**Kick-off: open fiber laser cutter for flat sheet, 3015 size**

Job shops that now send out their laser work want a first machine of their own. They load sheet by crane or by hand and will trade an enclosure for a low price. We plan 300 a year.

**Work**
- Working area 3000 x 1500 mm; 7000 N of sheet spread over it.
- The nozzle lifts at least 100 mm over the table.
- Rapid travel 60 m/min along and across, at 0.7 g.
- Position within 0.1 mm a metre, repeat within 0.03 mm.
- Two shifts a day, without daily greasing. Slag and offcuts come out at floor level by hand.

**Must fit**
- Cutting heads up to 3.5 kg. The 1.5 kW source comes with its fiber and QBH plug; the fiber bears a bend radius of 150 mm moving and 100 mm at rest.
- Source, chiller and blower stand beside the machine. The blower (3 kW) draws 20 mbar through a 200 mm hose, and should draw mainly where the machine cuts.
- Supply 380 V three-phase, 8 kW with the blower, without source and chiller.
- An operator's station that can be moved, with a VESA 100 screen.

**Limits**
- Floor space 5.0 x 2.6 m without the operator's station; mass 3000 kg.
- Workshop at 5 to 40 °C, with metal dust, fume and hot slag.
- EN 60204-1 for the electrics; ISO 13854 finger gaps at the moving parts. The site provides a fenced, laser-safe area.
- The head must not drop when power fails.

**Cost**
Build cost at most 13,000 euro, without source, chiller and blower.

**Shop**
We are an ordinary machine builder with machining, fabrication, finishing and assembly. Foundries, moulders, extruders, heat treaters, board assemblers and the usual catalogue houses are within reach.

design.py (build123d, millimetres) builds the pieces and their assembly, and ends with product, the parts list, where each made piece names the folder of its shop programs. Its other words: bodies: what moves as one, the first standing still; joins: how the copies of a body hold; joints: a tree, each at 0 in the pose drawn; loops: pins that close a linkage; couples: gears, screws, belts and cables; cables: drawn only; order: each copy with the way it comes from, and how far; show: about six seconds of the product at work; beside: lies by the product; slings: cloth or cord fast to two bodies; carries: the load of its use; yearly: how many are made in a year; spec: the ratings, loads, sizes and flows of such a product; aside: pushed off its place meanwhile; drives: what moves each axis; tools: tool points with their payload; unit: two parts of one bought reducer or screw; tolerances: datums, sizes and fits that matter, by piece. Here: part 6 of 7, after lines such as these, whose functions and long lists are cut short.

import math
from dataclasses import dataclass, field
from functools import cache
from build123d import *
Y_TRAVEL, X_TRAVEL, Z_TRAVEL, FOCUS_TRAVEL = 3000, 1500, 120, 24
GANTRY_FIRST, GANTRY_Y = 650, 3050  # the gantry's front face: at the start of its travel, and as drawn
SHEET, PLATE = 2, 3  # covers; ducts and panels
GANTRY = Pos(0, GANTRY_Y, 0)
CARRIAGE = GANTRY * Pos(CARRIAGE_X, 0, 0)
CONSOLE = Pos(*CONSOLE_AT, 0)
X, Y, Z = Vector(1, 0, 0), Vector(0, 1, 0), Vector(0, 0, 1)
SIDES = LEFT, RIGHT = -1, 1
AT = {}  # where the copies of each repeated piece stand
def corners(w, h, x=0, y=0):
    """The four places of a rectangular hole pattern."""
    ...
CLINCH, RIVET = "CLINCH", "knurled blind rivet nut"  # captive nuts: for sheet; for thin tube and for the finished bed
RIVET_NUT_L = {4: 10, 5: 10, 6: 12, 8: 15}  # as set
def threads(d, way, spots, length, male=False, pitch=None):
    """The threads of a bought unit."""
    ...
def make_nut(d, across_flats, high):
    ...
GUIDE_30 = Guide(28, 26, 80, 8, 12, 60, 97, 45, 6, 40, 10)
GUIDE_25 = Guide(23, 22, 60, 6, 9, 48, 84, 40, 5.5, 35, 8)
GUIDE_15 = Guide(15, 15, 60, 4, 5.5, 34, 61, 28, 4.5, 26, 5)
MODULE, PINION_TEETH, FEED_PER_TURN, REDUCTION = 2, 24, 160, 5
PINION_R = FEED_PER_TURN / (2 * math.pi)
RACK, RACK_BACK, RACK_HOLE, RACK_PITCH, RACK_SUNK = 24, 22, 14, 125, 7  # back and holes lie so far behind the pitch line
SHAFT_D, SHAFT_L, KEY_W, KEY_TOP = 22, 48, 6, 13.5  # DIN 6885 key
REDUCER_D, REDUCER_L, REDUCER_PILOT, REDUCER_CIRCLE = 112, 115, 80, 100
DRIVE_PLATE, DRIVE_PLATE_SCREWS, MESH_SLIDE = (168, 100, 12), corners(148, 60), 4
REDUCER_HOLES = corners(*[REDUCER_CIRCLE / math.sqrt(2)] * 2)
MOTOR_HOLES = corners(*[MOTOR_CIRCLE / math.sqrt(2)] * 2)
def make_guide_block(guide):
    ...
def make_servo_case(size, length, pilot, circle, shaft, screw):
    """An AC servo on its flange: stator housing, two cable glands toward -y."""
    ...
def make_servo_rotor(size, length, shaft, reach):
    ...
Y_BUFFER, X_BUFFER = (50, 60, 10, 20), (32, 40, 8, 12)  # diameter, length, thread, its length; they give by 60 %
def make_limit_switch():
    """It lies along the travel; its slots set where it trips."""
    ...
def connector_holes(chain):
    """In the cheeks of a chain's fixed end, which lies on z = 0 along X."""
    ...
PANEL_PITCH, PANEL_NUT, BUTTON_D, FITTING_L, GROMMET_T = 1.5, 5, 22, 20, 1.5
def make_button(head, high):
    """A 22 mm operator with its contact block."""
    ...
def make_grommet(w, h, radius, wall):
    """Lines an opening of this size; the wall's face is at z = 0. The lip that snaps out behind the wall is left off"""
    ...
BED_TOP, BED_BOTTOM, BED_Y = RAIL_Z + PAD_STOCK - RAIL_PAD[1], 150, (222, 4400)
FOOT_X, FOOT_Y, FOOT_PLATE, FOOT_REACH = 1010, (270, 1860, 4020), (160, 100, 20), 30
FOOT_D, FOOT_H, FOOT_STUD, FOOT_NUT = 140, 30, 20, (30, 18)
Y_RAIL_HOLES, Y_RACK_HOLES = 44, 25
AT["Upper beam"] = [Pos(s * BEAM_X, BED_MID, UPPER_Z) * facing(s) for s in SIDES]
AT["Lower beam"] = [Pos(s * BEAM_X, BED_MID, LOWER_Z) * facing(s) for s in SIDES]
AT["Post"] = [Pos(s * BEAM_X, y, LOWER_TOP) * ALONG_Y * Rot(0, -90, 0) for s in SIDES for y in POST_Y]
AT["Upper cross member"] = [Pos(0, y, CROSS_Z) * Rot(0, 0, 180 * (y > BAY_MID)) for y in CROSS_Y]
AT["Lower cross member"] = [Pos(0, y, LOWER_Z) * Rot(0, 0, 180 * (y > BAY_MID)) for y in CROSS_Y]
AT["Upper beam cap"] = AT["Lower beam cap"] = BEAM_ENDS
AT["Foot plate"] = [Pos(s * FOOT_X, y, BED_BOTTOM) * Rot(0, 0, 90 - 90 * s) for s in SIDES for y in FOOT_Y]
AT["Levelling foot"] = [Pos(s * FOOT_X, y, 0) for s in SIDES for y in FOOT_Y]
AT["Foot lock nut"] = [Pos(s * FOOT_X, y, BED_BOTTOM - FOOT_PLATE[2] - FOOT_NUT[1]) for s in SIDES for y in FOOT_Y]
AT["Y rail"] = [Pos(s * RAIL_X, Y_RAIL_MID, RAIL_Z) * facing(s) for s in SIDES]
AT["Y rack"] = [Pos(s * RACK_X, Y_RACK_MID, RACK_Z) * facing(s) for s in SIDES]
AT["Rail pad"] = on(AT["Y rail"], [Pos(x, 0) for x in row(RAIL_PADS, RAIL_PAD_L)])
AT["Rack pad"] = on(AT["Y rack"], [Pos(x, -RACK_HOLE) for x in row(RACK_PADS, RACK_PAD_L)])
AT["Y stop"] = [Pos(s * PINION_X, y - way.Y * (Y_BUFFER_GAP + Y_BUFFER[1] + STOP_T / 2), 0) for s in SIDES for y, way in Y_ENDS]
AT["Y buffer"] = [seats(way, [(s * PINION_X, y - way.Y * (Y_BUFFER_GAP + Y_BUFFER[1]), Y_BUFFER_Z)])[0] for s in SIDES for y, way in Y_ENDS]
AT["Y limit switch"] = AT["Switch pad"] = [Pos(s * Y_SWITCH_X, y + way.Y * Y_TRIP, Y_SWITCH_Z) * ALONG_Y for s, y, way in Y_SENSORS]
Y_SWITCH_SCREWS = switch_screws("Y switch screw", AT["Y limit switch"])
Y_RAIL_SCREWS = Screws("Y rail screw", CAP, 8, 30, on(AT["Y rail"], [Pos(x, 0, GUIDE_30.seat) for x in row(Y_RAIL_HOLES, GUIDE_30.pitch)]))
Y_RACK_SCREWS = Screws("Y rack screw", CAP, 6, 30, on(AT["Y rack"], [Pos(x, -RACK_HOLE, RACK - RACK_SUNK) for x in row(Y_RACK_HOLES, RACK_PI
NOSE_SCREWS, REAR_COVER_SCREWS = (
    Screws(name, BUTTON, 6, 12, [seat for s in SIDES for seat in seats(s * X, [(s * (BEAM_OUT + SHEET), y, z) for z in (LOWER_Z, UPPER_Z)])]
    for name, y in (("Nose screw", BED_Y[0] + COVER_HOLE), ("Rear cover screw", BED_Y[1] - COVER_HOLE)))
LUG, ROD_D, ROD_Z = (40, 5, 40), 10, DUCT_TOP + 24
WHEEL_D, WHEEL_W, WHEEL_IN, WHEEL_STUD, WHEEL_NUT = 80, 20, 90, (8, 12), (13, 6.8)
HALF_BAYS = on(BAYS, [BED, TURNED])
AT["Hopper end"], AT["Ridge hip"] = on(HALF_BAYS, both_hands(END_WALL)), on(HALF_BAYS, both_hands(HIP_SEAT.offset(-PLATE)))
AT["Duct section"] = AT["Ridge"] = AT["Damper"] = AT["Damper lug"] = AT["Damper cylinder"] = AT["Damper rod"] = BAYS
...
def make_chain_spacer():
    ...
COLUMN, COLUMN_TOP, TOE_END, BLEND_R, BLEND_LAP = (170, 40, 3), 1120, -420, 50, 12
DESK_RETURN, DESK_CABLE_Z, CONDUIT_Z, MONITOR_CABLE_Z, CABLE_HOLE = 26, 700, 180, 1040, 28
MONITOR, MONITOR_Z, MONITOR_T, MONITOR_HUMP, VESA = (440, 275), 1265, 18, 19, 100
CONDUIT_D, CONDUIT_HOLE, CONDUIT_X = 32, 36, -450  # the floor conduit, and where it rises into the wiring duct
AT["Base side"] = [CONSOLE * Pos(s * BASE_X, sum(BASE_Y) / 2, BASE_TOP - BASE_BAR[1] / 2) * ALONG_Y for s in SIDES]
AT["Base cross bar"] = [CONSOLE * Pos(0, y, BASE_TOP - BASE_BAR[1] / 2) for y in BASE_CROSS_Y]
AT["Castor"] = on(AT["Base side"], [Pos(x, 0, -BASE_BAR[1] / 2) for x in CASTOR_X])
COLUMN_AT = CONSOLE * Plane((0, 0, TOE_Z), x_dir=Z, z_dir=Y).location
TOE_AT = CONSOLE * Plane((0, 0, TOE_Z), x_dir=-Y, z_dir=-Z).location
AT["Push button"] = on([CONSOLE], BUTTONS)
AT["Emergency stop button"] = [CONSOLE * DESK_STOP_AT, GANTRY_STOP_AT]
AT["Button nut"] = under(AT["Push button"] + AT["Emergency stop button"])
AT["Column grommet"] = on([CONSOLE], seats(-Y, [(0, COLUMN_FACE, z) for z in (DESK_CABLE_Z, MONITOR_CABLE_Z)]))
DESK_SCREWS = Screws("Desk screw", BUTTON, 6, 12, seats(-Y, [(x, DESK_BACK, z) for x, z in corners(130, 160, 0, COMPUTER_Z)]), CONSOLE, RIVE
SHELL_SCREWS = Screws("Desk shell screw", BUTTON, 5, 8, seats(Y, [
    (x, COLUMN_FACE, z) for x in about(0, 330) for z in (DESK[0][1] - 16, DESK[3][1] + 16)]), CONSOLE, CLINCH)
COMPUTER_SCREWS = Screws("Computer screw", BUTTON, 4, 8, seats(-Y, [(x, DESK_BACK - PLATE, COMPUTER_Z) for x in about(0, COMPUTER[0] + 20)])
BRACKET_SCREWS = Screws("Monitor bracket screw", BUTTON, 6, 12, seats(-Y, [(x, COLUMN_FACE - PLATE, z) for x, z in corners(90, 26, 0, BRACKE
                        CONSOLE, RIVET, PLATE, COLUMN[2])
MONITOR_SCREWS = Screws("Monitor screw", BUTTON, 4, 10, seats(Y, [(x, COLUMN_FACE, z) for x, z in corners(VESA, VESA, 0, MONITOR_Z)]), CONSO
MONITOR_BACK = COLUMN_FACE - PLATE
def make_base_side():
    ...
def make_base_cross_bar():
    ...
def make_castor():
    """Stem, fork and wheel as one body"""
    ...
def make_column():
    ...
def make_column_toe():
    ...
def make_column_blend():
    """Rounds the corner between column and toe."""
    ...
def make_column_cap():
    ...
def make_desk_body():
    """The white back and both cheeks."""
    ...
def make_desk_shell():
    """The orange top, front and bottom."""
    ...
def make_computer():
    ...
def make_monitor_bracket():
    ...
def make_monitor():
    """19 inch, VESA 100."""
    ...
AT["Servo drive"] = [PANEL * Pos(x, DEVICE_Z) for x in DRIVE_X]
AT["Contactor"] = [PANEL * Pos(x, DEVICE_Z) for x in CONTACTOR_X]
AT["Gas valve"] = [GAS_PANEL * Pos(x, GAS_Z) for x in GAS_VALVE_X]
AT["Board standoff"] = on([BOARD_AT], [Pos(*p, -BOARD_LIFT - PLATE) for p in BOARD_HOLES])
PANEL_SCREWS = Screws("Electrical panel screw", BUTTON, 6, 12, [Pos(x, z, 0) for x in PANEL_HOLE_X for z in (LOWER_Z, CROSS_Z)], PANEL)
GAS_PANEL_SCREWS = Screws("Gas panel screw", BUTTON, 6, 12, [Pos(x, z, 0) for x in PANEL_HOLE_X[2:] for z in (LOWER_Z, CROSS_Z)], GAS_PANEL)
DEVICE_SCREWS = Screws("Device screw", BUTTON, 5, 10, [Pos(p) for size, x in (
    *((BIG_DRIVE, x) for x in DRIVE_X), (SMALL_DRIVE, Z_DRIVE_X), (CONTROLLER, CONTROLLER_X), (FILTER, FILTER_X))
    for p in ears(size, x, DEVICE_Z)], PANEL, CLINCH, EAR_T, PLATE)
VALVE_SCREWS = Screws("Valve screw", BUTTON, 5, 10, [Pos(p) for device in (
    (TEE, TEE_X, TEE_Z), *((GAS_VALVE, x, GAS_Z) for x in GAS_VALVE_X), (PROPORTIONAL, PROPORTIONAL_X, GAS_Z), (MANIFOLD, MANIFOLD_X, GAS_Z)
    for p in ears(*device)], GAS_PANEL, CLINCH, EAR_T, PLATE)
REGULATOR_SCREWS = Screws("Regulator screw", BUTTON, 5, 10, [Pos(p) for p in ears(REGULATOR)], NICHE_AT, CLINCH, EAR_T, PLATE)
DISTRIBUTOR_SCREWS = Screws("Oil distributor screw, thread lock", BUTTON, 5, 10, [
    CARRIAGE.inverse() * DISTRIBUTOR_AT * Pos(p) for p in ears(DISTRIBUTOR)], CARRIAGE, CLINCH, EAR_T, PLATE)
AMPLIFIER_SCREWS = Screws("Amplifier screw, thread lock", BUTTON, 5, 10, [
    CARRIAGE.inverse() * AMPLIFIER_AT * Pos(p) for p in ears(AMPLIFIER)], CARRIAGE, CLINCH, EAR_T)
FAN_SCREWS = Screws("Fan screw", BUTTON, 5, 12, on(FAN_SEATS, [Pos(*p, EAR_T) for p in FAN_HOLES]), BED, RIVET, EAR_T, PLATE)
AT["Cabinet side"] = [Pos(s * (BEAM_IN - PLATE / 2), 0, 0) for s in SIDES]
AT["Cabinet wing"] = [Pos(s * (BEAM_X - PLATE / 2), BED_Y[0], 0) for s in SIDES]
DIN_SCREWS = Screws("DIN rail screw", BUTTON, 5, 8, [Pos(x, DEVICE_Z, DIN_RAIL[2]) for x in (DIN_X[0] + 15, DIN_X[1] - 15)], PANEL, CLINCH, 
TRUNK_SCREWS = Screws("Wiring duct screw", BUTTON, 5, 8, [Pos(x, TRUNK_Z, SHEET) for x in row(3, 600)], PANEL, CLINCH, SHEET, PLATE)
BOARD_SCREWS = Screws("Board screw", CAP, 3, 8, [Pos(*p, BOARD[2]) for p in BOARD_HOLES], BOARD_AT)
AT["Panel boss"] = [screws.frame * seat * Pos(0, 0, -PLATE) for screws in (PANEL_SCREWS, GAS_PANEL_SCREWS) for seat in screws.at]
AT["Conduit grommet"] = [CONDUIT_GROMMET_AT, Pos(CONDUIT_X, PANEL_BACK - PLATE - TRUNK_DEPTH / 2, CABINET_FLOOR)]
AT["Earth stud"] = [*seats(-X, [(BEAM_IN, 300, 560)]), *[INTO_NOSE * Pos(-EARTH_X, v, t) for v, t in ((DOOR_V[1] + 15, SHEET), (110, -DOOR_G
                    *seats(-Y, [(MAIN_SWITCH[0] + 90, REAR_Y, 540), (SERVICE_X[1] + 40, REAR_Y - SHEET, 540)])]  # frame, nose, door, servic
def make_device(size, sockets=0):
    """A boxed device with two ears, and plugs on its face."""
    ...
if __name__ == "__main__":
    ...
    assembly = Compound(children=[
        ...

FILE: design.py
        CARRIAGE * SCREW_AXIS * make_z_pad(Z_PADS[0]),  # Z lower pad-1
        CARRIAGE * SCREW_AXIS * make_z_pad(Z_PADS[1]),  # Z upper pad-1
        CARRIAGE * SCREW_AXIS * make_coupling(),  # Coupling-1
        CARRIAGE * make_z_motor_plate(),  # Z motor plate-1
        CARRIAGE * Z_MOTOR_AT * make_servo_case(Z_MOTOR, Z_MOTOR_L, Z_MOTOR_PILOT, Z_MOTOR_CIRCLE, Z_SHAFT[0], 5),  # Z motor-1
        CARRIAGE * Z_MOTOR_AT * make_servo_rotor(Z_MOTOR, Z_MOTOR_L, *Z_SHAFT),  # Z motor rotor-1
        *[at * make_limit_switch() for at in AT["Z limit switch"]],  # Z limit switch
        CARRIAGE * make_chain_shelf(),  # Chain shelf-1
        DISTRIBUTOR_AT * make_device(DISTRIBUTOR),  # Oil distributor-1
        CARRIAGE * make_z_cover_hood(),  # Z cover hood-1
        CARRIAGE * make_z_cover_lid(),  # Z cover lid-1
        CARRIAGE * make_z_cover_side(LEFT),  # Left Z cover side-1
        CARRIAGE * make_z_cover_side(RIGHT),  # Right Z cover side-1
        *[at * make_guide_block(GUIDE_15) for at in AT["Z guide block"]],  # Z guide block
        CARRIAGE * SCREW_AXIS * make_ball_nut(),  # Ball nut-1
        CARRIAGE * make_nut_block(),  # Nut block-1
        CARRIAGE * make_z_slide(),  # Z slide-1
        CARRIAGE * make_oil_junction(),  # Oil junction-1
        CARRIAGE * make_head_plate(),  # Head plate-1
        CARRIAGE * HEAD_AT * make_cutting_head(),  # Cutting head-1
        CARRIAGE * HEAD_AT * make_focus_lens(),  # Focus lens-1
        CARRIAGE * HEAD_AT * make_ceramic_ring(),  # Ceramic ring-1
        CARRIAGE * HEAD_AT * make_nozzle(),  # Nozzle-1
        CARRIAGE * HEAD_AT * make_fiber_plug(),  # Fiber plug-1
        CARRIAGE * make_chain_spacer(),  # Chain spacer-1
        CARRIAGE * make_head_hood(),  # Head hood-1
        AMPLIFIER_AT * make_device(AMPLIFIER),  # Sensor amplifier-1
        *[at * make_base_side() for at in AT["Base side"]],  # Base side
        *[at * make_base_cross_bar() for at in AT["Base cross bar"]],  # Base cross bar
        *[at * make_castor() for at in AT["Castor"]],  # Castor
        COLUMN_AT * make_column(),  # Column-1
        TOE_AT * make_column_toe(),  # Column toe-1
        CONSOLE * make_column_blend(),  # Column blend-1
        CONSOLE * Pos(0, 0, COLUMN_TOP) * make_column_cap(),  # Column cap-1

        *[at * make_grommet(CABLE_HOLE, CABLE_HOLE, CABLE_HOLE / 2, COLUMN[2]) for at in AT["Column grommet"]],  # Column grommet
        *[at * make_grommet(CONDUIT_HOLE, CONDUIT_HOLE, CONDUIT_HOLE / 2, COLUMN[2]) for at in AT["Conduit grommet"]],  # Conduit grommet
        CONSOLE * make_desk_body(),  # Desk body-1
        CONSOLE * make_desk_shell(),  # Desk shell-1
        CONSOLE * make_computer(),  # Computer-1
        *[at * make_button(24, 11) for at in AT["Push button"]],  # Push button
        *[at * make_button(40, 30) for at in AT["Emergency stop button"]],  # Emergency stop button
        *[at * make_nut(BUTTON_D, 27, PANEL_NUT) for at in AT["Button nut"]],  # Button nut
        CONSOLE * make_monitor_bracket(),  # Monitor bracket-1
        CONSOLE * make_monitor(),  # Monitor-1
        *Y_SWITCH_SCREWS.placed(),  # Y switch screw
        *Y_RAIL_SCREWS.placed(),  # Y rail screw
        *Y_RACK_SCREWS.placed(),  # Y rack screw
        *NOSE_SCREWS.placed(),  # Nose screw
        *REAR_COVER_SCREWS.placed(),  # Rear cover screw
        *CYLINDER_SCREWS.placed(),  # Cylinder screw
        *BALL_SCREWS.placed(),  # Ball unit screw
        *DECK_SCREWS.placed(),  # Deck screw
        *FRONT_BAND_SCREWS.placed(),  # Front rail screw
        *MIDDLE_BAND_SCREWS.placed(),  # Middle rail screw
        *REAR_BAND_SCREWS.placed(),  # Rear rail screw
        *TRIM_SCREWS.placed(),  # Trim screw
        *SKIRT_SCREWS.placed(),  # Skirt screw
        *Y_TRAY_SCREWS.placed(),  # Y chain tray screw
        *CHEEK_SCREWS.placed(),  # Step cheek screw
        *MAIN_SWITCH_SCREWS.placed(),  # Main switch screw
        *SERVICE_SCREWS.placed(),  # Service panel screw
        *DECK_REAR_SCREWS.placed(),  # Deck rear screw
        *Y_BELLOWS_SCREWS.placed(),  # Y bellows screw
        *Y_BELLOWS_FOOT_SCREWS.placed(),  # Y bellows foot screw, thread lock
        *Y_CHAIN_END_SCREWS.placed(),  # Y chain end screw
        *Y_BLOCK_SCREWS.placed(),  # Y block screw
        *GIRDER_SCREWS.placed(),  # Beam screw
        *X_RAIL_SCREWS.placed(),  # X rail screw
        *X_RACK_SCREWS.placed(),  # X rack screw
        *END_SCREWS.placed(),  # End plate screw, thread lock
        *X_STOP_SCREWS.placed(),  # X stop screw
        *X_SWITCH_SCREWS.placed(),  # X switch screw
        *ARM_SCREWS.placed(),  # Tray arm screw
        *ARM_TRAY_SCREWS.placed(),  # Tray floor screw, thread lock
        *X_BELLOWS_SCREWS.placed(),  # X bellows screw, thread lock
        *HOUSING_SCREWS.placed(),  # Housing screw, thread lock
        *FASCIA_SCREWS.placed(),  # Fascia screw, thread lock
        *X_TRAY_SCREWS.placed(),  # X chain tray screw, thread lock
        *LID_SCREWS.placed(),  # Chain box lid screw, thread lock
        *Y_CHAIN_SCREWS.placed(),  # Y chain screw, thread lock
        *PUMP_SCREWS.placed(),  # Oil pump screw, nylon patch
        *DISPLAY_SCREWS.placed(),  # Display screw
        *SIGNAL_BOX_SCREWS.placed(),  # Signal box screw
        *X_BLOCK_SCREWS.placed(),  # X block screw
        *X_BELLOWS_CARRIAGE_SCREWS.placed(),  # X bellows carriage screw, thread lock
        *Z_BASE_SCREWS.placed(),  # Z base screw
        *GUSSET_SCREWS.placed(),  # Gusset screw
        *GUSSET_FOOT_SCREWS.placed(),  # Gusset foot screw
        *Z_RAIL_SCREWS.placed(),  # Z rail screw
        *SUPPORT_SCREWS.placed(),  # Screw support screw
        *MOTOR_PLATE_SCREWS.placed(),  # Z motor plate screw
        *Z_MOTOR_SCREWS.placed(),  # Z motor screw, thread lock
        *Z_SWITCH_SCREWS.placed(),  # Z switch screw
        *SHELF_SCREWS.placed(),  # Chain shelf screw, thread lock
        *X_CHAIN_SCREWS.placed(),  # X chain screw, thread lock
        *X_CHAIN_END_SCREWS.placed(),  # X chain end screw, thread lock
        *Z_COVER_SCREWS.placed(),  # Z cover screw, thread lock
        *Z_LID_SCREWS.placed(),  # Z lid screw, thread lock
        *Z_BLOCK_SCREWS.placed(),  # Z block screw
        *NUT_SCREWS.placed(),  # Ball nut screw
        *NUT_BLOCK_SCREWS.placed(),  # Nut block screw
        *HEAD_PLATE_SCREWS.placed(),  # Head plate screw, thread lock
        *HEAD_SCREWS.placed(),  # Head screw
        *HOOD_SCREWS.placed(),  # Hood screw, thread lock
        *Z_CHAIN_SCREWS.placed(),  # Z chain screw
        *Z_CHAIN_END_SCREWS.placed(),  # Z chain end screw, thread lock
        *DESK_SCREWS.placed(),  # Desk screw
        *SHELL_SCREWS.placed(),  # Desk shell screw
        *COMPUTER_SCREWS.placed(),  # Computer screw
        *BRACKET_SCREWS.placed(),  # Monitor bracket screw
        *MONITOR_SCREWS.placed(),  # Monitor screw
        *PANEL_SCREWS.placed(),  # Electrical panel screw
        *GAS_PANEL_SCREWS.placed(),  # Gas panel screw
        *DEVICE_SCREWS.placed(),  # Device screw
        *VALVE_SCREWS.placed(),  # Valve screw
        *DIN_SCREWS.placed(),  # DIN rail screw
        *TRUNK_SCREWS.placed(),  # Wiring duct screw
        *BOARD_SCREWS.placed(),  # Board screw
        *PUMP_BRACKET_SCREWS.placed(),  # Pump bracket screw
        *Z_GUARD_SCREWS.placed(),  # Z guard screw, thread lock
        *JUNCTION_SCREWS.placed(),  # Oil junction screw, thread lock
        *DISTRIBUTOR_SCREWS.placed(),  # Oil distributor screw, thread lock
        *AMPLIFIER_SCREWS.placed(),  # Amplifier screw, thread lock
        *REGULATOR_SCREWS.placed(),  # Regulator screw
        *FAN_SCREWS.placed(),  # Fan screw
        *Y_DRIVE_SCREWS[0].placed(),  # Y reducer screw, thread lock
        *Y_DRIVE_SCREWS[1].placed(),  # Y pinion screw, thread lock
        *Y_DRIVE_SCREWS[2].placed(),  # Y drive plate screw
        *Y_DRIVE_SCREWS[3].placed(),  # Y motor screw, thread lock
        *Y_DRIVE_SCREWS[4].placed(),  # Y jack block screw
        *Y_DRIVE_SCREWS[5].placed(),  # Y jack screw, nylon patch
        *X_DRIVE_SCREWS[0].placed(),  # X reducer screw, thread lock
        *X_DRIVE_SCREWS[1].placed(),  # X pinion screw, thread lock
        *X_DRIVE_SCREWS[2].placed(),  # X drive plate screw
        *X_DRIVE_SCREWS[3].placed(),  # X motor screw, thread lock
        *X_DRIVE_SCREWS[4].placed(),  # X jack block screw
        *X_DRIVE_SCREWS[5].placed(),  # X jack screw, nylon patch
        *CYLINDER_SCREWS.nuts(),  # Cylinder nut
        *BALL_SCREWS.nuts(),  # Ball unit nut
        *DECK_SCREWS.nuts(),  # Deck nut
        *FRONT_BAND_SCREWS.nuts(),  # Front rail nut
        *MIDDLE_BAND_SCREWS.nuts(),  # Middle rail nut
        *REAR_BAND_SCREWS.nuts(),  # Rear rail nut
        *TRIM_SCREWS.nuts(),  # Trim nut
        *SKIRT_SCREWS.nuts(),  # Skirt nut
        *MAIN_SWITCH_SCREWS.nuts(),  # Main switch nut
        *SERVICE_SCREWS.nuts(),  # Service panel nut
        *DECK_REAR_SCREWS.nuts(),  # Deck rear nut
        *LID_SCREWS.nuts(),  # Chain box lid nut
        *X_BELLOWS_SCREWS.nuts(),  # X bellows nut
        *X_BELLOWS_CARRIAGE_SCREWS.nuts(),  # X bellows carriage nut
        *DISPLAY_SCREWS.nuts(),  # Display nut
        *SIGNAL_BOX_SCREWS.nuts(),  # Signal box nut
        *Z_LID_SCREWS.nuts(),  # Z lid nut
        *Z_CHAIN_END_SCREWS.nuts(),  # Z chain end nut
        *DESK_SCREWS.nuts(),  # Desk nut
        *SHELL_SCREWS.nuts(),  # Desk shell nut
        *COMPUTER_SCREWS.nuts(),  # Computer nut
        *BRACKET_SCREWS.nuts(),  # Monitor bracket nut
        *DEVICE_SCREWS.nuts(),  # Device nut
        *VALVE_SCREWS.nuts(),  # Valve nut
        *DIN_SCREWS.nuts(),  # DIN rail nut
        *TRUNK_SCREWS.nuts(),  # Wiring duct nut
        *DISTRIBUTOR_SCREWS.nuts(),  # Oil distributor nut
        *AMPLIFIER_SCREWS.nuts(),  # Amplifier nut
        *REGULATOR_SCREWS.nuts(),  # Regulator nut
        *FAN_SCREWS.nuts(),  # Fan nut
        *Y_BLOCK_SCREWS.washers(),  # Y block washer
        *Y_DRIVE_SCREWS[2].washers(),  # Y drive plate washer
        *X_DRIVE_SCREWS[2].washers(),  # X drive plate washer
    ])

# ---------------------------------------------------------------- product
S235, DC01, GALVANISED, STAINLESS = "mild steel S235", "steel DC01", "galvanised steel DX51D", "stainless steel 304"
AL6061, AL6063, STEEL, HARD_STEEL, BRASS, PLASTIC = "aluminium 6061-T6", "aluminium 6063-T6", "steel C45", "bearing steel 100Cr6", "brass C360", "PC-ABS V0"
WHITE, ORANGE, BLACK, NAVY = "#e6e7ea paint", "#f06c14 paint", "#17181a paint", "#161a3c paint"
FRAME_GREY, TABLE_GREY, DEVICE_GREY = "#303236 paint", "#77797c paint", "#3c3e42 plastic"
BLACK_CLOTH, BLACK_PLASTIC, ANODISED, MILL_SCALE = "black fabric", "black plastic", "black anodised aluminium", "blackened steel"

Y_GUIDE, X_GUIDE, Z_GUIDE = (f"profile rail guide HGR{size} with HGH{size}CA blocks" for size in (30, 25, 15))
Y_RACK_SET, X_RACK_SET = (f"helical rack and pinion set, module 2, 24 teeth, {holes * RACK_PITCH} long" for holes in (Y_RACK_HOLES, X_RACK_HOLES))
REDUCER_UNIT = "planetary reducer 5:1, 110 N m, with clamp hub for a 130 servo"
Y_SERVO = "AC servo motor 1.5 kW 2000 rpm 7.2 N m, 130 flange, 23 bit encoder"
X_SERVO = "AC servo motor 1 kW 2000 rpm 4.8 N m, 130 flange, 23 bit encoder"
Z_SERVO = "AC servo motor 400 W 3000 rpm 1.27 N m, 60 flange, 23 bit encoder, 24 V holding brake 1.3 N m"
BALL_SCREW_UNIT = "ball screw 16 x 10 with flange nut"
FIXED_SUPPORT, FLOATING_SUPPORT = "screw support unit BK12 with paired angular-contact bearings", "screw support unit BF12 with ball bearing"
HEAD_UNIT = "fiber laser cutting head 3 kW with focus servo and encoder, 24 V, capacitive height sensor"
CYLINDER_UNIT = "air cylinder 25 x 200, double-acting, 6 bar"
Y_CHAIN_UNIT, X_CHAIN_UNIT, Z_CHAIN_UNIT = (f"drag chain {c.width} x {c.thick} R{c.radius} with end brackets" for c in (Y_CHAIN, X_CHAIN, Z_CHAIN))
SWITCH_UNIT = "inductive proximity sensor for home and end of travel, side sensing, 5 mm, 24 V"
HINGE_UNIT, LATCH_UNIT, TRUNK_UNIT = "weld-on bullet hinge 10 x 80", "quarter-turn cam latch M22 with detent", "slotted wiring duct 60 x 80 with clip-on lid"
STAY_UNIT = f"gas traction stay 120 N, {STAY_STROKE:.0f} stroke, with eyes, oil-damped both ways"


def made(folder, material, finish, **more):
    return {"folder": folder, "material": material, "finish": finish, **more}


def bought(name, finish, grams, material, **more):
    return {"bought": name, "finish": finish, "grams": grams, "material": material, **more}


def male(d, length):
    return threads(d, -Z, [(0, 0, 0)], length, male=True, pitch=PANEL_PITCH)


def panel_nut(d):
    return bought(f"panel lock nut M{d} x 1.5", "zinc steel", 8, STEEL, threads=threads(d, Z, [(0, 0, 0)], PANEL_NUT, pitch=PANEL_PITCH))


def buffer(d, length, thread, stud, grams):
    return bought(f"cellular polyurethane buffer {d} x {length}, M{thread} stud", "black rubber", grams, "rubber",
                  threads=threads(thread, -Z, [(0, 0, 0)], stud, male=True))


def set_names(screws):
    return [screws.name, *[screws.part_name(part) for part in ("nut", "washer") if getattr(screws, part)]]


def rivet_nut(d, wall):
    return bought(f"{RIVET} M{d}, flush head", "zinc steel", {4: 1.2, 5: 1.5, 6: 3.2, 8: 5.2}[d], STEEL,
                  threads=threads(d, Z, [(0, 0, -RIVET_NUT_L[d])], RIVET_NUT_L[d] - wall))


def captive_nut(screws):
    return {"bought": f"{CLINCH} M{screws.d}"} if screws.nut == CLINCH else rivet_nut(screws.d, screws.wall)


def block_threads(guide):
    return threads(guide.screw, -Z, guide.block_holes, guide.thread_depth)


def chain_threads(chain):
    return threads(5, Y, [(u, chain.radius - chain.thick / 2, w) for u, w in chain.end_holes], chain.thick)


SCREW_SETS = [
    Y_SWITCH_SCREWS, Y_RAIL_SCREWS, Y_RACK_SCREWS, NOSE_SCREWS, REAR_COVER_SCREWS, CYLINDER_SCREWS, BALL_SCREWS, DECK_SCREWS, FRONT_BAND_SCREWS,
    MIDDLE_BAND_SCREWS, REAR_BAND_SCREWS, TRIM_SCREWS, SKIRT_SCREWS, Y_TRAY_SCREWS, CHEEK_SCREWS, MAIN_SWITCH_SCREWS, SERVICE_SCREWS,
    DECK_REAR_SCREWS, Y_BELLOWS_SCREWS, Y_BELLOWS_FOOT_SCREWS, Y_CHAIN_END_SCREWS, Y_BLOCK_SCREWS, GIRDER_SCREWS, X_RAIL_SCREWS, X_RACK_SCREWS,
    END_SCREWS, X_STOP_SCREWS, X_SWITCH_SCREWS, ARM_SCREWS, ARM_TRAY_SCREWS, X_BELLOWS_SCREWS, HOUSING_SCREWS, FASCIA_SCREWS, X_TRAY_SCREWS,
    LID_SCREWS, Y_CHAIN_SCREWS, PUMP_SCREWS, DISPLAY_SCREWS, SIGNAL_BOX_SCREWS, X_BLOCK_SCREWS, X_BELLOWS_CARRIAGE_SCREWS, Z_BASE_SCREWS,
    GUSSET_SCREWS, GUSSET_FOOT_SCREWS, Z_RAIL_SCREWS, SUPPORT_SCREWS, MOTOR_PLATE_SCREWS, Z_MOTOR_SCREWS, Z_SWITCH_SCREWS, SHELF_SCREWS,
    X_CHAIN_SCREWS, X_CHAIN_END_SCREWS, Z_COVER_SCREWS, Z_LID_SCREWS, Z_BLOCK_SCREWS, NUT_SCREWS, NUT_BLOCK_SCREWS, HEAD_PLATE_SCREWS, HEAD_SCREWS,
    HOOD_SCREWS, Z_CHAIN_SCREWS, Z_CHAIN_END_SCREWS, DESK_SCREWS, SHELL_SCREWS, COMPUTER_SCREWS, BRACKET_SCREWS, MONITOR_SCREWS, PANEL_SCREWS,
    GAS_PANEL_SCREWS, DEVICE_SCREWS, VALVE_SCREWS, DIN_SCREWS, TRUNK_SCREWS, BOARD_SCREWS, PUMP_BRACKET_SCREWS, Z_GUARD_SCREWS, JUNCTION_SCREWS,
    DISTRIBUTOR_SCREWS, AMPLIFIER_SCREWS, REGULATOR_SCREWS, FAN_SCREWS, *Y_DRIVE_SCREWS, *X_DRIVE_SCREWS,
]
PIECES = {
    # bellows and drag chains
    "Y front bellows": bought("flame-resistant way bellows 185 x 67, 3450 long, front", BLACK_CLOTH, 1400, "fabric"),
    "Y rear bellows": bought("flame-resistant way bellows 185 x 67, 3450 long, rear", BLACK_CLOTH, 1400, "fabric"),
    "X left bellows": bought("flame-resistant way bellows 228 x 93, 1700 long, left", BLACK_CLOTH, 900, "fabric"),
    "X right bellows": bought("flame-resistant way bellows 228 x 93, 1700 long, right", BLACK_CLOTH, 900, "fabric"),
    "Y bellows frame": made("y_bellows_frame", DC01, BLACK),
    "X bellows frame": made("x_bellows_frame", DC01, BLACK),
    "X bellows carriage frame": made("x_bellows_carriage_frame", DC01, BLACK),
    "Y drag chain": bought(Y_CHAIN_UNIT, BLACK_PLASTIC, 4200, "PA6", threads=chain_threads(Y_CHAIN)),
    "Y chain end": bought(Y_CHAIN_UNIT, BLACK_PLASTIC, 90, "PA6", threads=threads(5, Z, connector_holes(Y_CHAIN), 14)),
    "X drag chain": bought(X_CHAIN_UNIT, BLACK_PLASTIC, 1700, "PA6", threads=chain_threads(X_CHAIN)),
    "X chain end": bought(X_CHAIN_UNIT, BLACK_PLASTIC, 70, "PA6", threads=threads(5, Z, connector_holes(X_CHAIN), 14)),
    "Z drag chain": bought(Z_CHAIN_UNIT, BLACK_PLASTIC, 800, "PA6"),
    "Z chain end": bought(Z_CHAIN_UNIT, BLACK_PLASTIC, 60, "PA6"),
    # bed
    "Upper beam": made("upper_beam", S235, FRAME_GREY),
    "Lower beam": made("lower_beam", S235, FRAME_GREY),
    "Post": made("post", S235, FRAME_GREY),
    "Upper cross member": made("upper_cross_member", S235, FRAME_GREY),
    "Lower cross member": made("lower_cross_member", S235, FRAME_GREY),
    "Upper beam cap": made("upper_beam_cap", S235, FRAME_GREY),
    "Lower beam cap": made("lower_beam_cap", S235, FRAME_GREY),
    "Foot plate": made("foot_plate", S235, FRAME_GREY, threads=threads(FOOT_STUD, -Z, [(0, 0, 0)], FOOT_PLATE[2])),
    "Levelling foot": bought("machine levelling foot M20 x 140, 20 kN", "#c8962a paint", 3300, STEEL,
                             threads=threads(FOOT_STUD, Z, [(0, 0, FOOT_H + 20)], BED_BOTTOM - FOOT_H + 5, male=True)),
    "Foot lock nut": {"bought": "ISO4032 M20"},
    "Rail pad": made("rail_pad", S235, FRAME_GREY),
    "Rack pad": made("rack_pad", S235, FRAME_GREY),
    "Y stop": made("y_stop", S235, FRAME_GREY),
    "Skirt bracket": made("skirt_bracket", S235, FRAME_GREY),
    "Short skirt bracket": made("short_skirt_bracket", S235, FRAME_GREY),
    "Switch pad": made("switch_pad", S235, FRAME_GREY),
    "Tray standoff": made("tray_standoff", S235, FRAME_GREY),
    "Cheek standoff": made("cheek_standoff", S235, FRAME_GREY),
    "Panel boss": made("panel_boss", S235, FRAME_GREY),
    "Cabinet roof": made("cabinet_roof", S235, FRAME_GREY),
    "Cabinet floor": made("cabinet_floor", S235, FRAME_GREY),
    "Cabinet back": made("cabinet_back", S235, FRAME_GREY),
    "Cabinet side": made("cabinet_side", S235, FRAME_GREY),
    "Cabinet wing": made("cabinet_wing", S235, FRAME_GREY),
    "Filter fan": bought("cabinet filter fan 150 x 150, IP54, 100 m3/h, 24 V 12 W", "grey plastic", 520, PLASTIC),
    "Outlet filter": bought("cabinet outlet filter 150 x 150, IP54", "grey plastic", 160, PLASTIC),

    "Cable entry": bought("split cable entry 110 x 50 with a foam seal, EPDM", "black rubber", 12, "rubber"),
    "Earth stud": bought("earthing weld stud M6 x 12 with nut and toothed washer", "zinc steel", 7, S235),
    "Stay lug": made("stay_lug", S235, FRAME_GREY),
    "Latch keeper": made("latch_keeper", DC01, FRAME_GREY),
    "Y rail": bought(Y_GUIDE, "steel", 15700, HARD_STEEL),
    "Y rack": bought(Y_RACK_SET, "steel", 12800, HARD_STEEL),
    "Y buffer": buffer(*Y_BUFFER, 110),
    "Y limit switch": bought(SWITCH_UNIT, BLACK_PLASTIC, 15, PLASTIC),
    # hoppers and fume duct
    "Duct floor": made("duct_floor", S235, BLACK),
    "Duct section": made("duct_section", S235, BLACK),
    "Duct front cap": made("duct_front_cap", S235, BLACK),
    "Duct rear cap": made("duct_rear_cap", S235, BLACK),
    "Fume outlet": made("fume_outlet", S235, BLACK),
    "Hopper side": made("hopper_side", S235, BLACK),
    "Hopper end": made("hopper_end", S235, BLACK),
    "Ridge cleat": made("ridge_cleat", S235, BLACK),
    "Ridge": made("ridge", S235, BLACK),
    "Ridge hip": made("ridge_hip", S235, BLACK),
    "Damper": made("damper", DC01, BLACK),
    "Damper lug": made("damper_lug", S235, BLACK),
    "Damper cylinder": bought(CYLINDER_UNIT, "aluminium", 620, AL6061),
    "Damper rod": bought(CYLINDER_UNIT, "chrome", 230, STEEL, threads=threads(ROD_D, Y, [(0, LUG_Y - 7, ROD_Z)], 22, male=True, pitch=ROD_PITCH)),
    "Damper rod nut": {"bought": "ISO4035 M10x1.25"},
    "Chute": made("chute", S235, BLACK),
    "Hopper floor": made("hopper_floor", S235, BLACK),
    "Tray stop": made("tray_stop", S235, BLACK),
    "Cable trough": made("cable_trough", DC01, FRAME_GREY),
    "Scrap tray": made("scrap_tray", DC01, BLACK),
    "Tray handle": bought("weld-on bow handle 120 x 45, 10 mm", BLACK, 120, S235),
    "Tray wheel": bought("stud wheel 80 x 20 with ball bearing, M8 stud, 500 N", "dark grey plastic", 150, "PA6",
                         threads=threads(WHEEL_STUD[0], -Z, [(0, 0, 0)], WHEEL_STUD[1], male=True)),
    "Tray wheel nut": {"bought": "ISO4032 M8"},
    # slat table
    "Table side": made("table_side", S235, TABLE_GREY),
    "Table front": made("table_front", S235, TABLE_GREY),
    "Table rear": made("table_rear", S235, TABLE_GREY),
    "Slat comb": made("slat_comb", S235, BLACK),
    "Long beam shield": made("long_beam_shield", S235, MILL_SCALE),
    "Short beam shield": made("short_beam_shield", S235, MILL_SCALE),
    "Slat": made("slat", S235, MILL_SCALE),
    "Apron": made("apron", STAINLESS, "stainless steel"),
    "Ball unit": bought("flanged ball transfer unit 25 mm, 400 N", "zinc steel", 150, STEEL),
    "Apron stud": made("apron_stud", STAINLESS, "stainless steel",
                       threads=threads(APRON_STUD_THREAD, -Z, [(0, 0, -SHEET)], APRON_STUD_SHANK - SHEET, male=True)),
    "Apron stud nut": rivet_nut(APRON_STUD_THREAD, TABLE_TUBE[2]),
    "Sample sheet": bought("stainless steel sheet 2 mm, partly cut", "stainless steel", 25000, STAINLESS, prop=True),
    # skirts, nose and rear
    "Left front rail": made("left_front_rail", S235, ORANGE),
    "Right front rail": made("right_front_rail", S235, ORANGE),
    "Middle rail": made("middle_rail", S235, ORANGE),
    "Rear rail": made("rear_rail", S235, ORANGE),
    "Left front skirt": made("left_front_skirt", DC01, WHITE),
    "Right front skirt": made("right_front_skirt", DC01, WHITE),
    "Left middle skirt": made("left_middle_skirt", DC01, WHITE),
    "Right middle skirt": made("right_middle_skirt", DC01, WHITE),
    "Left rear skirt": made("left_rear_skirt", DC01, WHITE),
    "Right rear skirt": made("right_rear_skirt", DC01, WHITE),
    "Front trim": made("front_trim", DC01, ORANGE),
    "Trim tube": made("trim_tube", S235, ORANGE),
    "Slot grommet": bought("edge grommet 130 x 44, EPDM", "black rubber", 5, "rubber"),
    "Y chain tray": made("y_chain_tray", DC01, ORANGE),
    "Nose cover": made("nose_cover", DC01, WHITE),
    "Nose cheek": made("nose_cheek", DC01, WHITE),
    "Step cover": made("step_cover", DC01, WHITE),
    "Step cheek": made("step_cheek", DC01, WHITE),
    "Door": made("door", DC01, WHITE),
    "Door gasket": bought("self-adhesive EPDM foam strip 10 x 3", "black rubber", 20, "foam"),
    "Door tube": made("door_tube", S235, WHITE),
    "Door rib": made("door_rib", S235, WHITE),
    "Stay barrel": bought(STAY_UNIT, BLACK, 170, STEEL),
    "Stay rod": bought(STAY_UNIT, "chrome", 110, STEEL),
    "Stay pin": bought("shoulder screw ISO 7379 8 x 12, M6", "blackened steel", 12, STEEL, threads=threads(STAY_PIN[2], -Z, [(0, 0, 0)], STAY_PIN[3], male=True)),
    "Hinge pin half": bought(HINGE_UNIT, WHITE, 28, S235),
    "Hinge socket half": bought(HINGE_UNIT, WHITE, 20, S235),
    "Latch housing": bought(LATCH_UNIT, "dark grey paint", 50, "zinc", threads=male(BUTTON_D, LATCH_L)),
    "Latch cam": bought(LATCH_UNIT, "chrome", 40, STEEL),
    "Latch knob": bought("wing knob with cylinder lock, for a quarter-turn latch", "dark grey paint", 40, "zinc"),
    "Latch nut": panel_nut(BUTTON_D),
    "Rear cover": made("rear_cover", DC01, WHITE),
    "Regulator niche": made("regulator_niche", S235, WHITE),
    "Rear deck": made("rear_deck", DC01, WHITE),
    "Service panel": made("service_panel", S235, WHITE),
    "Main switch": bought("main switch 3-pole 400 V 63 A, lockable", "#d8b400 plastic", 260, PLASTIC),
    "Bulkhead": bought("compression bulkhead union M16 x 1.5, 40 bar", "chrome", 35, BRASS, threads=male(BULKHEAD_THREAD, FITTING_L)),
    "Bulkhead nut": panel_nut(BULKHEAD_THREAD),
    **{name: bought(kind, BLACK_PLASTIC, grams, PLASTIC, threads=male(SOCKET_SIZES[name][0], FITTING_L)) for name, kind, grams in (
        ("Source socket", "signal panel socket M22, 12 pins, 24 V 1 A", 30), ("Chiller socket", "signal panel socket M16, 4 pins, 24 V 1 A", 15),
        ("Blower socket", "power panel socket M32, 3 poles and earth, 400 V 16 A", 70))},
    **{f"{name} nut": panel_nut(thread) for name, (thread, *_) in SOCKET_SIZES.items()},
    "Mains gland": bought("cable gland M25 x 1.5 with strain relief", BLACK_PLASTIC, 20, "PA6", threads=male(GLAND_THREAD, FITTING_L)),
    "Mains gland nut": panel_nut(GLAND_THREAD),
    "Fiber gland": bought("split cable gland M40 x 1.5 with strain relief", BLACK_PLASTIC, 45, "PA6", threads=male(FIBER_GLAND_THREAD, FITTING_L)),
    "Fiber gland nut": panel_nut(FIBER_GLAND_THREAD),
    # electrical and gas panels
    "Electrical panel": made("electrical_panel", GALVANISED, "zinc steel"),
    "Servo drive": bought("AC servo drive 3 x 380 V 1.5 kW, 17 A peak, quick stop, safe torque off, dynamic brake", DEVICE_GREY, 1800, PLASTIC),
    "Z servo drive": bought("AC servo drive 230 V 400 W, 9 A peak, quick stop, safe torque off, dynamic brake", DEVICE_GREY, 900, PLASTIC),
    "Motion controller": bought("laser cutting motion and height controller, 4 axes, 0 to 10 V gas output, 24 V 15 W", "#b9b39a plastic", 800, PLASTIC),
    "Mains filter": bought("three-phase mains filter 400 V 30 A", "zinc steel", 900, STEEL),
    "DIN rail": bought("top-hat rail 35 x 7.5, EN 60715", "zinc steel", 160, STEEL),
    "Power supply": bought("DIN rail power supply 230 V to 24 V 10 A, fused, with rail clip", "aluminium", 900, PLASTIC),
    "Safety relay": bought("two-channel safety relay 24 V 2 W, with instant and 0.5 s delayed contacts, with rail clip", "#d8b400 plastic", 190, PLASTIC),
    "Contactor": bought("contactor 3-pole 400 V 25 A, 24 V coil with suppressor, with rail clip", DEVICE_GREY, 380, PLASTIC),
    "Blower starter": bought("motor starter 400 V 9 A with overload and short-circuit trip, 24 V coil, with rail clip", DEVICE_GREY, 420, PLASTIC),
    "Circuit breaker": bought("circuit breaker 3-pole 400 V C25, with rail clip", "white plastic", 360, PLASTIC),
    "Drive breaker": bought("circuit breaker 3-pole 400 V C16, with rail clip", "white plastic", 360, PLASTIC),
    "Z drive breaker": bought("circuit breaker 1-pole 230 V C6, with rail clip", "white plastic", 120, PLASTIC),
    "Terminal row": bought("terminal blocks 6 mm2, 41 A, with earth terminals, with rail clip", "grey plastic", 180, PLASTIC),
    "Wiring duct": bought(TRUNK_UNIT, "grey plastic", 650, "PVC"),
    "Wiring duct lid": bought(TRUNK_UNIT, "grey plastic", 250, "PVC"),
    "Output board": made("output_board", "FR4", "green"),
    "Board standoff": {"bought": "STANDOFF M3x11"},
    "Gas panel": made("gas_panel", GALVANISED, "zinc steel"),
    "Filter regulator": bought("air filter regulator G1/4, 10 bar", "aluminium", 420, AL6061),
    "Gas valve": bought("solenoid gas valve with check valve, 30 bar, 24 V 8 W", "brass", 450, BRASS),
    "Gas tee": bought("tee block G1/4, cleaned for oxygen, 40 bar", "brass", 300, BRASS),
    "Proportional valve": bought("proportional oxygen valve 0 to 10 bar, set by 0 to 10 V, 24 V 3 W", DEVICE_GREY, 350, AL6061),
    "Damper valve block": bought("manifold of three 5/2 air valves, 24 V 3 W each", "aluminium", 520, AL6061),
    # gantry
    "Y guide block": bought(Y_GUIDE, "steel", 880, HARD_STEEL, threads=block_threads(GUIDE_30)),
    "Gantry foot": made("gantry_foot", S235, WHITE),
    "Seat riser": made("seat_riser", S235, WHITE),
    "Seat pad": made("seat_pad", S235, WHITE),
    "Striker": made("striker", S235, WHITE),
    "Pinion guard": made("pinion_guard", S235, WHITE),
    "Beam dowel": {"bought": "ISO2338 8x24"},
    "Gantry beam": made("gantry_beam", AL6063, "aluminium"),
    "Beam grommet": bought("cable grommet 11 mm, EPDM", "black rubber", 1, "rubber"),
    "Beam end plate": made("beam_end_plate", AL6061, "aluminium"),
    "X rail": bought(X_GUIDE, "steel", 5800, HARD_STEEL),
    "X rack": bought(X_RACK_SET, "steel", 6700, HARD_STEEL),
    "X stop": made("x_stop", AL6061, "aluminium"),
    "X buffer": buffer(*X_BUFFER, 32),
    "X limit switch": bought(SWITCH_UNIT, BLACK_PLASTIC, 15, PLASTIC),
    "Fascia": made("fascia", DC01, WHITE),
    "Left housing hood": made("left_housing_hood", DC01, WHITE),
    "Right housing hood": made("right_housing_hood", DC01, WHITE),
    "Housing outer wall": made("housing_outer_wall", DC01, WHITE),
    "Housing inner wall": made("housing_inner_wall", DC01, WHITE),
    "Height display": bought("panel display 24 V 1 W", BLACK_PLASTIC, 70, PLASTIC),
    "X chain tray": made("x_chain_tray", DC01, WHITE),
    "Tray arm": made("tray_arm", AL6061, "aluminium"),
    "Chain box": made("chain_box", DC01, WHITE),
    "Chain box lid": made("chain_box_lid", DC01, WHITE),
    "Oil pump": bought("automatic oil pump 1.5 L with metering block, 24 V 20 W", "#c9c9c2 plastic", 2600, PLASTIC),
    "Pump bracket": made("pump_bracket", S235, WHITE),
    "Signal box": bought("M12 distribution box, 6 ports, 24 V", BLACK_PLASTIC, 110, PLASTIC),
    # rack drives: left Y, right Y, X
    "Drive plate": made("drive_plate", AL6061, "aluminium"),
    "Jack block": made("jack_block", S235, "blackened steel"),
    "Reducer case": bought(REDUCER_UNIT, "aluminium", 3000, AL6061,
                           threads=threads(6, Z, [(*p, 0) for p in REDUCER_HOLES], 14) + threads(8, -Z, [(*p, REDUCER_L) for p in MOTOR_HOLES], 17)),
    "Reducer input": bought(REDUCER_UNIT, "steel", 450, HARD_STEEL),
    "Reducer output": bought(REDUCER_UNIT, "steel", 1100, HARD_STEEL, threads=threads(8, Z, [(0, 0, -SHAFT_L)], 21)),
    "Y pinion": bought(Y_RACK_SET, "steel", 480, HARD_STEEL),
    "X pinion": bought(X_RACK_SET, "steel", 480, HARD_STEEL),
    "Y motor": bought(Y_SERVO, BLACK, 5400, AL6061),
    "Y motor rotor": bought(Y_SERVO, "steel", 2400, STEEL),
    "X motor": bought(X_SERVO, BLACK, 4400, AL6061),
    "X motor rotor": bought(X_SERVO, "steel", 1900, STEEL),
    # carriage
    "X guide block": bought(X_GUIDE, "steel", 510, HARD_STEEL, threads=block_threads(GUIDE_25)),
    "Carriage plate": made("carriage_plate", AL6061, "aluminium"),
    "Z base": made("z_base", AL6061, "aluminium"),
    "Z base dowel": {"bought": "ISO2338 5x20"},
    "Gusset": made("gusset", AL6061, "aluminium"),
    "Z rail": bought(Z_GUIDE, "steel", 430, HARD_STEEL),
    "Z rail pin": {"bought": "ISO2338 5x20"},
    "Z guard": made("z_guard", DC01, BLACK),
    "Upper bearing block": bought(FIXED_SUPPORT, "blackened steel", 330, STEEL),
    "Upper bearing": bought(FIXED_SUPPORT, "steel", 50, HARD_STEEL),
    "Lower bearing block": bought(FLOATING_SUPPORT, "blackened steel", 270, STEEL),
    "Lower bearing": bought(FLOATING_SUPPORT, "steel", 25, HARD_STEEL),
    "Ball screw": bought(BALL_SCREW_UNIT, "steel", 390, HARD_STEEL, threads=threads(12, Z, [(0, 0, UPPER_SUPPORT_Z[1])], 14, male=True, pitch=1)),
    "Bearing lock nut": bought("bearing lock nut M12 x 1", "blackened steel", 12, STEEL, threads=threads(12, Z, [(0, 0, 0)], 6, pitch=1)),
    "Z lower pad": bought("polyurethane buffer ring 28 x 21 x 15", "black rubber", 5, "rubber"),
    "Z upper pad": bought("polyurethane buffer ring 28 x 21 x 17", "black rubber", 5, "rubber"),
    "Coupling": bought("disc coupling with clamp hubs, 10 and 14 mm, 5 N m", "aluminium", 60, AL6061),
    "Z motor plate": made("z_motor_plate", AL6061, "aluminium"),
    "Z motor": bought(Z_SERVO, BLACK, 1400, AL6061),
    "Z motor rotor": bought(Z_SERVO, "steel", 400, STEEL),
    "Z limit switch": bought(SWITCH_UNIT, BLACK_PLASTIC, 15, PLASTIC),
    "Chain shelf": made("chain_shelf", S235, WHITE),
    "Oil distributor": bought("metering oil distributor, 6 outlets", "brass", 220, BRASS),
    "Z cover hood": made("z_cover_hood", DC01, WHITE),
    "Z cover lid": made("z_cover_lid", DC01, WHITE),
    "Left Z cover side": made("left_z_cover_side", DC01, WHITE),
    "Right Z cover side": made("right_z_cover_side", DC01, WHITE),
    # head slide
    "Z guide block": bought(Z_GUIDE, "steel", 180, HARD_STEEL, threads=block_threads(GUIDE_15)),
    "Ball nut": bought(BALL_SCREW_UNIT, "steel", 200, HARD_STEEL),
    "Nut block": made("nut_block", AL6061, "aluminium"),
    "Z slide": made("z_slide", AL6061, ANODISED),
    "Oil junction": bought("metering oil junction, 5 outlets", "brass", 50, BRASS),
    "Head plate": made("head_plate", AL6061, BLACK),
    "Cutting head": bought(HEAD_UNIT, BLACK, 3300, AL6061, threads=threads(20, Z, [(0, 0, 32)], 8, pitch=1)),
    "Focus lens": bought(HEAD_UNIT, "brass", 120, BRASS),
    "Ceramic ring": bought("ceramic sensor ring with lock ring, M11", "white plastic", 45, "ceramic",
                           threads=threads(20, Z, [(0, 0, 32)], 7, male=True, pitch=1) + threads(11, Z, [(0, 0, 14)], 7, pitch=0.75)),
    "Nozzle": bought("cutting nozzle 28 mm, M11, 2 mm bore", "copper", 25, "copper", threads=threads(11, Z, [(0, 0, 14)], 5, male=True, pitch=0.75)),
    "Fiber plug": bought("QBH fiber plug, water-cooled, with its clamp ring", "chrome", 300, BRASS),
    "Chain spacer": made("chain_spacer", AL6061, ANODISED),
    "Head hood": made("head_hood", DC01, NAVY),
    "Sensor amplifier": bought("preamplifier for a capacitive height sensor, 24 V 1 W", "aluminium", 60, AL6061),
    # console
    "Base side": made("base_side", S235, WHITE),
    "Base cross bar": made("base_cross_bar", S235, WHITE),
    "Castor": bought("swivel castor 50 mm with brake, M8 stem", "dark grey plastic", 120, STEEL, threads=threads(8, Z, [(0, 0, 0)], 12, male=True)),
    "Column": made("column", S235, BLACK),
    "Column toe": made("column_toe", S235, BLACK),
    "Column blend": made("column_blend", DC01, BLACK),
    "Column cap": made("column_cap", DC01, BLACK),
    "Column grommet": bought("cable grommet 28 mm, EPDM", "black rubber", 2, "rubber"),
    "Conduit grommet": bought("conduit grommet 36 mm, EPDM", "black rubber", 2, "rubber"),
    "Desk body": made("desk_body", DC01, WHITE),
    "Desk shell": made("desk_shell", DC01, ORANGE),
    "Computer": bought("fanless industrial computer 24 V 40 W", BLACK, 2200, AL6061),
    "Push button": bought("push button 22 mm, 24 V 3 A", BLACK_PLASTIC, 35, PLASTIC, threads=male(BUTTON_D, FITTING_L)),
    "Emergency stop button": bought("emergency stop button 22 mm, two channels, latching, 24 V 3 A", "#c0281e plastic", 60, PLASTIC,
                                    threads=male(BUTTON_D, FITTING_L)),
    "Button nut": panel_nut(BUTTON_D),
    "Monitor bracket": made("monitor_bracket", S235, BLACK),
    "Monitor": bought("monitor 19 inch, 24 V 20 W, VESA 100", "#26272c plastic", 2300, PLASTIC,
                      threads=threads(4, -Y, [(x, MONITOR_BACK, z) for x, z in corners(VESA, VESA, 0, MONITOR_Z)], 10)),
    # screws
    **{screws.name: {"bought": f"{screws.standard} M{screws.d}x{screws.length}"} for screws in SCREW_SETS},
    **{screws.part_name("nut"): captive_nut(screws) for screws in SCREW_SETS if screws.nut},
    **{screws.part_name("washer"): {"bought": f"ISO7089 M{screws.d}"} for screws in SCREW_SETS if screws.washer},
}
COUNTS = {**{name: len(places) for name, places in AT.items()}, **{name: len(screws.at) for screws in SCREW_SETS for name in set_names(screws)}}
PINIONS = ["Y pinion-1", "Y pinion-2", "X pinion-1"]
RACKS = ["Y rack-1", "Y rack-2", "X rack-1"]
MOTORS, ROTORS = (["Y motor" + part + "-1", "Y motor" + part + "-2", "X motor" + part + "-1"] for part in ("", " rotor"))
RACK_DRIVES = ["left Y", "right Y", "X"]
RACK_CARRIERS, RACK_AXES, RACK_HANDS = ["gantry", "gantry", "carriage"], ["Y", "Y", "X"], [-1, 1, -1]
FRAME_SETS = {body: [name for screws in SCREW_SETS if screws.frame is frame for name in set_names(screws)]
              for body, frame in (("gantry", GANTRY), ("carriage", CARRIAGE))}
PINION_SCREWS = [f"{Y_DRIVE_SCREWS[1].name}-1", f"{Y_DRIVE_SCREWS[1].name}-2", f"{X_DRIVE_SCREWS[1].name}-1"]
SLIDE_SETS = [name for screws in (Z_BLOCK_SCREWS, NUT_SCREWS, NUT_BLOCK_SCREWS, HEAD_PLATE_SCREWS, HEAD_SCREWS, HOOD_SCREWS, Z_CHAIN_SCREWS, JUNCTION_SCREWS,
                                  AMPLIFIER_SCREWS) for name in set_names(screws)]
HANDS = ("Left", "Right")


def copies(*names):
    """Every copy of the pieces named; lists are opened up."""
    found = []
    for name in names:
        if isinstance(name, list):
            found += copies(*name)
        else:
            found += [f"{name}-{k + 1}" for k in range(COUNTS.get(name, 1))] if name in PIECES else [name]
    return found


def some(name, k, parts=2):
    """The k-th share of a piece's copies: those of one side, bay or drive."""
    each = len(copies(name)) // parts
    return copies(name)[k * each:(k + 1) * each]


def in_turn(how, first, second):
    """Joins two rows of copies in order; the longer row is shared out over the shorter."""
    first, second = copies(first), copies(second)
    count = max(len(first), len(second))
    return [[first[k * len(first) // count], second[k * len(second) // count], how] for k in range(count)]


def across(how, first, second):
    """Joins each copy of one row to each of the other."""
    return [[a, b, how] for a in copies(first) for b in copies(second)]


def put(names, way=Z, travel=300):
    return {"put": copies(names), "from": list(way.normalized()), "travel": travel}


def lead_in(names, *moves):
    return {"put": copies(names), "path": [list(move) for move in moves]}


def bench(name, first, *steps):
    """A sub-assembly that is built aside."""
    return {"group": name, "steps": [{"put": copies(first)}, *steps]}


def by_way(screws, name, share, travel, sign=1):
    """A step for each way that a set's screws, nuts or washers come from."""
    ways = {}
    for copy, seat in zip(copies(name), screws.at):
        if copy in some(name, *share):
            ways.setdefault(tuple(round(c, 4) + 0 for c in Plane(screws.frame * seat).z_dir * sign), []).append(copy)
    return [put(names, Vector(way), travel) for way, names in ways.items()]


def screw_in(*sets, share=(0, 1)):
    return [step for screws in sets for name in [*[screws.part_name("washer")] * screws.washer, screws.name] for step in by_way(screws, name, share, screws.length + 2)]


def set_nuts(*sets, share=(0, 1)):
    """Clinch nuts are pressed in from the far side, rivet nuts are set from the near one."""
    return [step for screws in sets for step in by_way(screws, screws.part_name("nut"), share, 16, -1 if screws.nut == CLINCH else 1)]


def fit(names, nuts, way, travel=60):
    """Panel fittings from the front, their nuts from behind."""
    return put(names, way, travel), put(nuts, -way, 45)


def rack_drive(k):
    """A reducer with its plate and pinion goes in off the mesh, is drawn up to the rack, and takes its motor."""
    sets, share = (Y_DRIVE_SCREWS, (k, 2)) if k < 2 else (X_DRIVE_SCREWS, (0, 1))
    name, off_mesh = f"{RACK_DRIVES[k]} drive", Plane(DRIVES[k]).y_dir * (MESH_SLIDE + 0.3)
    return [
        bench(name, [f"Reducer {part}-{k + 1}" for part in ("case", "input", "output")], put(f"Drive plate-{k + 1}", -Z, 80), *screw_in(sets[0], share=share),
              put(PINIONS[k], -Z, 60), *screw_in(sets[1], share=share)),
        put(f"Jack block-{k + 1}", Z, 200), *screw_in(sets[4], share=share), lead_in(f"@{name}", off_mesh, Z * 200), *screw_in(sets[2], sets[5], share=share),
        put([MOTORS[k], ROTORS[k]], Z, 100), *screw_in(sets[3], share=share)]


def skirts(k):
    """One side's three skirts, each screwed to its rail first."""
    steps = []
    for part, rail, screws, way in (("front", f"{HANDS[k]} front rail", FRONT_BAND_SCREWS, Z - Y), ("middle", f"Middle rail-{k + 1}", MIDDLE_BAND_SCREWS, Z),
                                    ("rear", f"Rear rail-{k + 1}", REAR_BAND_SCREWS, Z + Y)):
        name = f"{HANDS[k]} {part} skirt"
        latch = [*fit("Latch housing-4", "Latch nut-4", X), put("Latch cam-4", -X, 45)] if name == "Right front skirt" else []
        grommet = [put("Slot grommet", X, 20)] if name == "Left middle skirt" else []
        steps += [bench(rail.lower(), rail, *set_nuts(screws, *[TRIM_SCREWS] * (part == "front"), share=(k, 2))),
                  bench(name.lower(), name, put(f"@{rail.lower()}", way, 100), *screw_in(screws, share=(k, 2)), *latch, *grommet),
                  lead_in(f"@{name.lower()}", Z * 15, X * SIDES[k] * 100)]
    return steps


def scrap_tray(k, tray):
    """It takes its handle and its wheels, and is rolled in under the skirt."""
    outward, wheels, nuts = Plane(HALF_BAYS[k]).x_dir, *(some(name, k, len(HALF_BAYS)) for name in ("Tray wheel", "Tray wheel nut"))
    axles = [step for n, s in enumerate(SIDES) for step in fit(wheels[2 * n:2 * n + 2], nuts[2 * n:2 * n + 2], Z.cross(outward) * s, 30)]
    return bench(tray.lower(), tray, put(f"Tray handle-{k + 1}", outward, 30), *axles), put(f"@{tray.lower()}", outward, 1200)


def pilot_plate(seat, bore, d):
    """The tolerances of a piece that lies on its seat and centres a pilot in its bore."""
    return {"general": "ISO 2768-mK", "datums": [list(seat)], "features": [{"at": list(bore), "d": d, "size": "H8", "position": 0.05, "ra": 1.6}]}


def milled_seats(datum, *faces):
    """The tolerances of the seats and reference shoulders of rails and racks."""
    return {"general": "ISO 2768-mK", "datums": [list(datum)], "features": [{"at": list(face), "place": 0.03, "ra": 1.6} for face in faces]}


def joint(name, kind, carrier, moves, place, axis, span=None, **more):
    return {"name": name, "type": kind, "on": carrier, "moves": moves, "at": list(place.position), "axis": list(axis), **({"range": span} if span else {}), **more}


Y_RANGE = [GANTRY_FIRST - GANTRY_Y, GANTRY_FIRST + Y_TRAVEL - GANTRY_Y]
NOZZLE_AT = CARRIAGE * HEAD_AT
RACK_FORCE = REDUCTION * 0.95 / (PINION_R / 1000)  # newtons for each N m of the motor
SCREW_FORCE = 2 * math.pi * 0.9 / (SCREW_LEAD / 1000)
OUT_OF_NOSE = NOSE_PLANE.z_dir
DOOR_CAMS = copies("Latch cam")[:3]
DOOR_LEAF = copies("Door", "Door tube", "Door rib", "Hinge socket half", "Earth stud-3")
DIN_DEVICES = ["Z drive breaker", "Drive breaker", "Power supply", "Safety relay", "Contactor", "Blower starter", "Circuit breaker", "Terminal row"]
Y_FRAMES, X_FRAMES = copies("Y bellows frame"), copies("X bellows frame", "X bellows carriage frame")
SKIRT_BRACKETS = copies(*[[f"Short skirt bracket-{k + 1}", some("Skirt bracket", k)] for k in (0, 1)])
Z_COVER_SIDES, FRONT_CAPS = [f"{hand} Z cover side" for hand in HANDS], copies("Upper beam cap")[::2]
FRONT_RAILS = [f"{hand} front rail" for hand in HANDS]
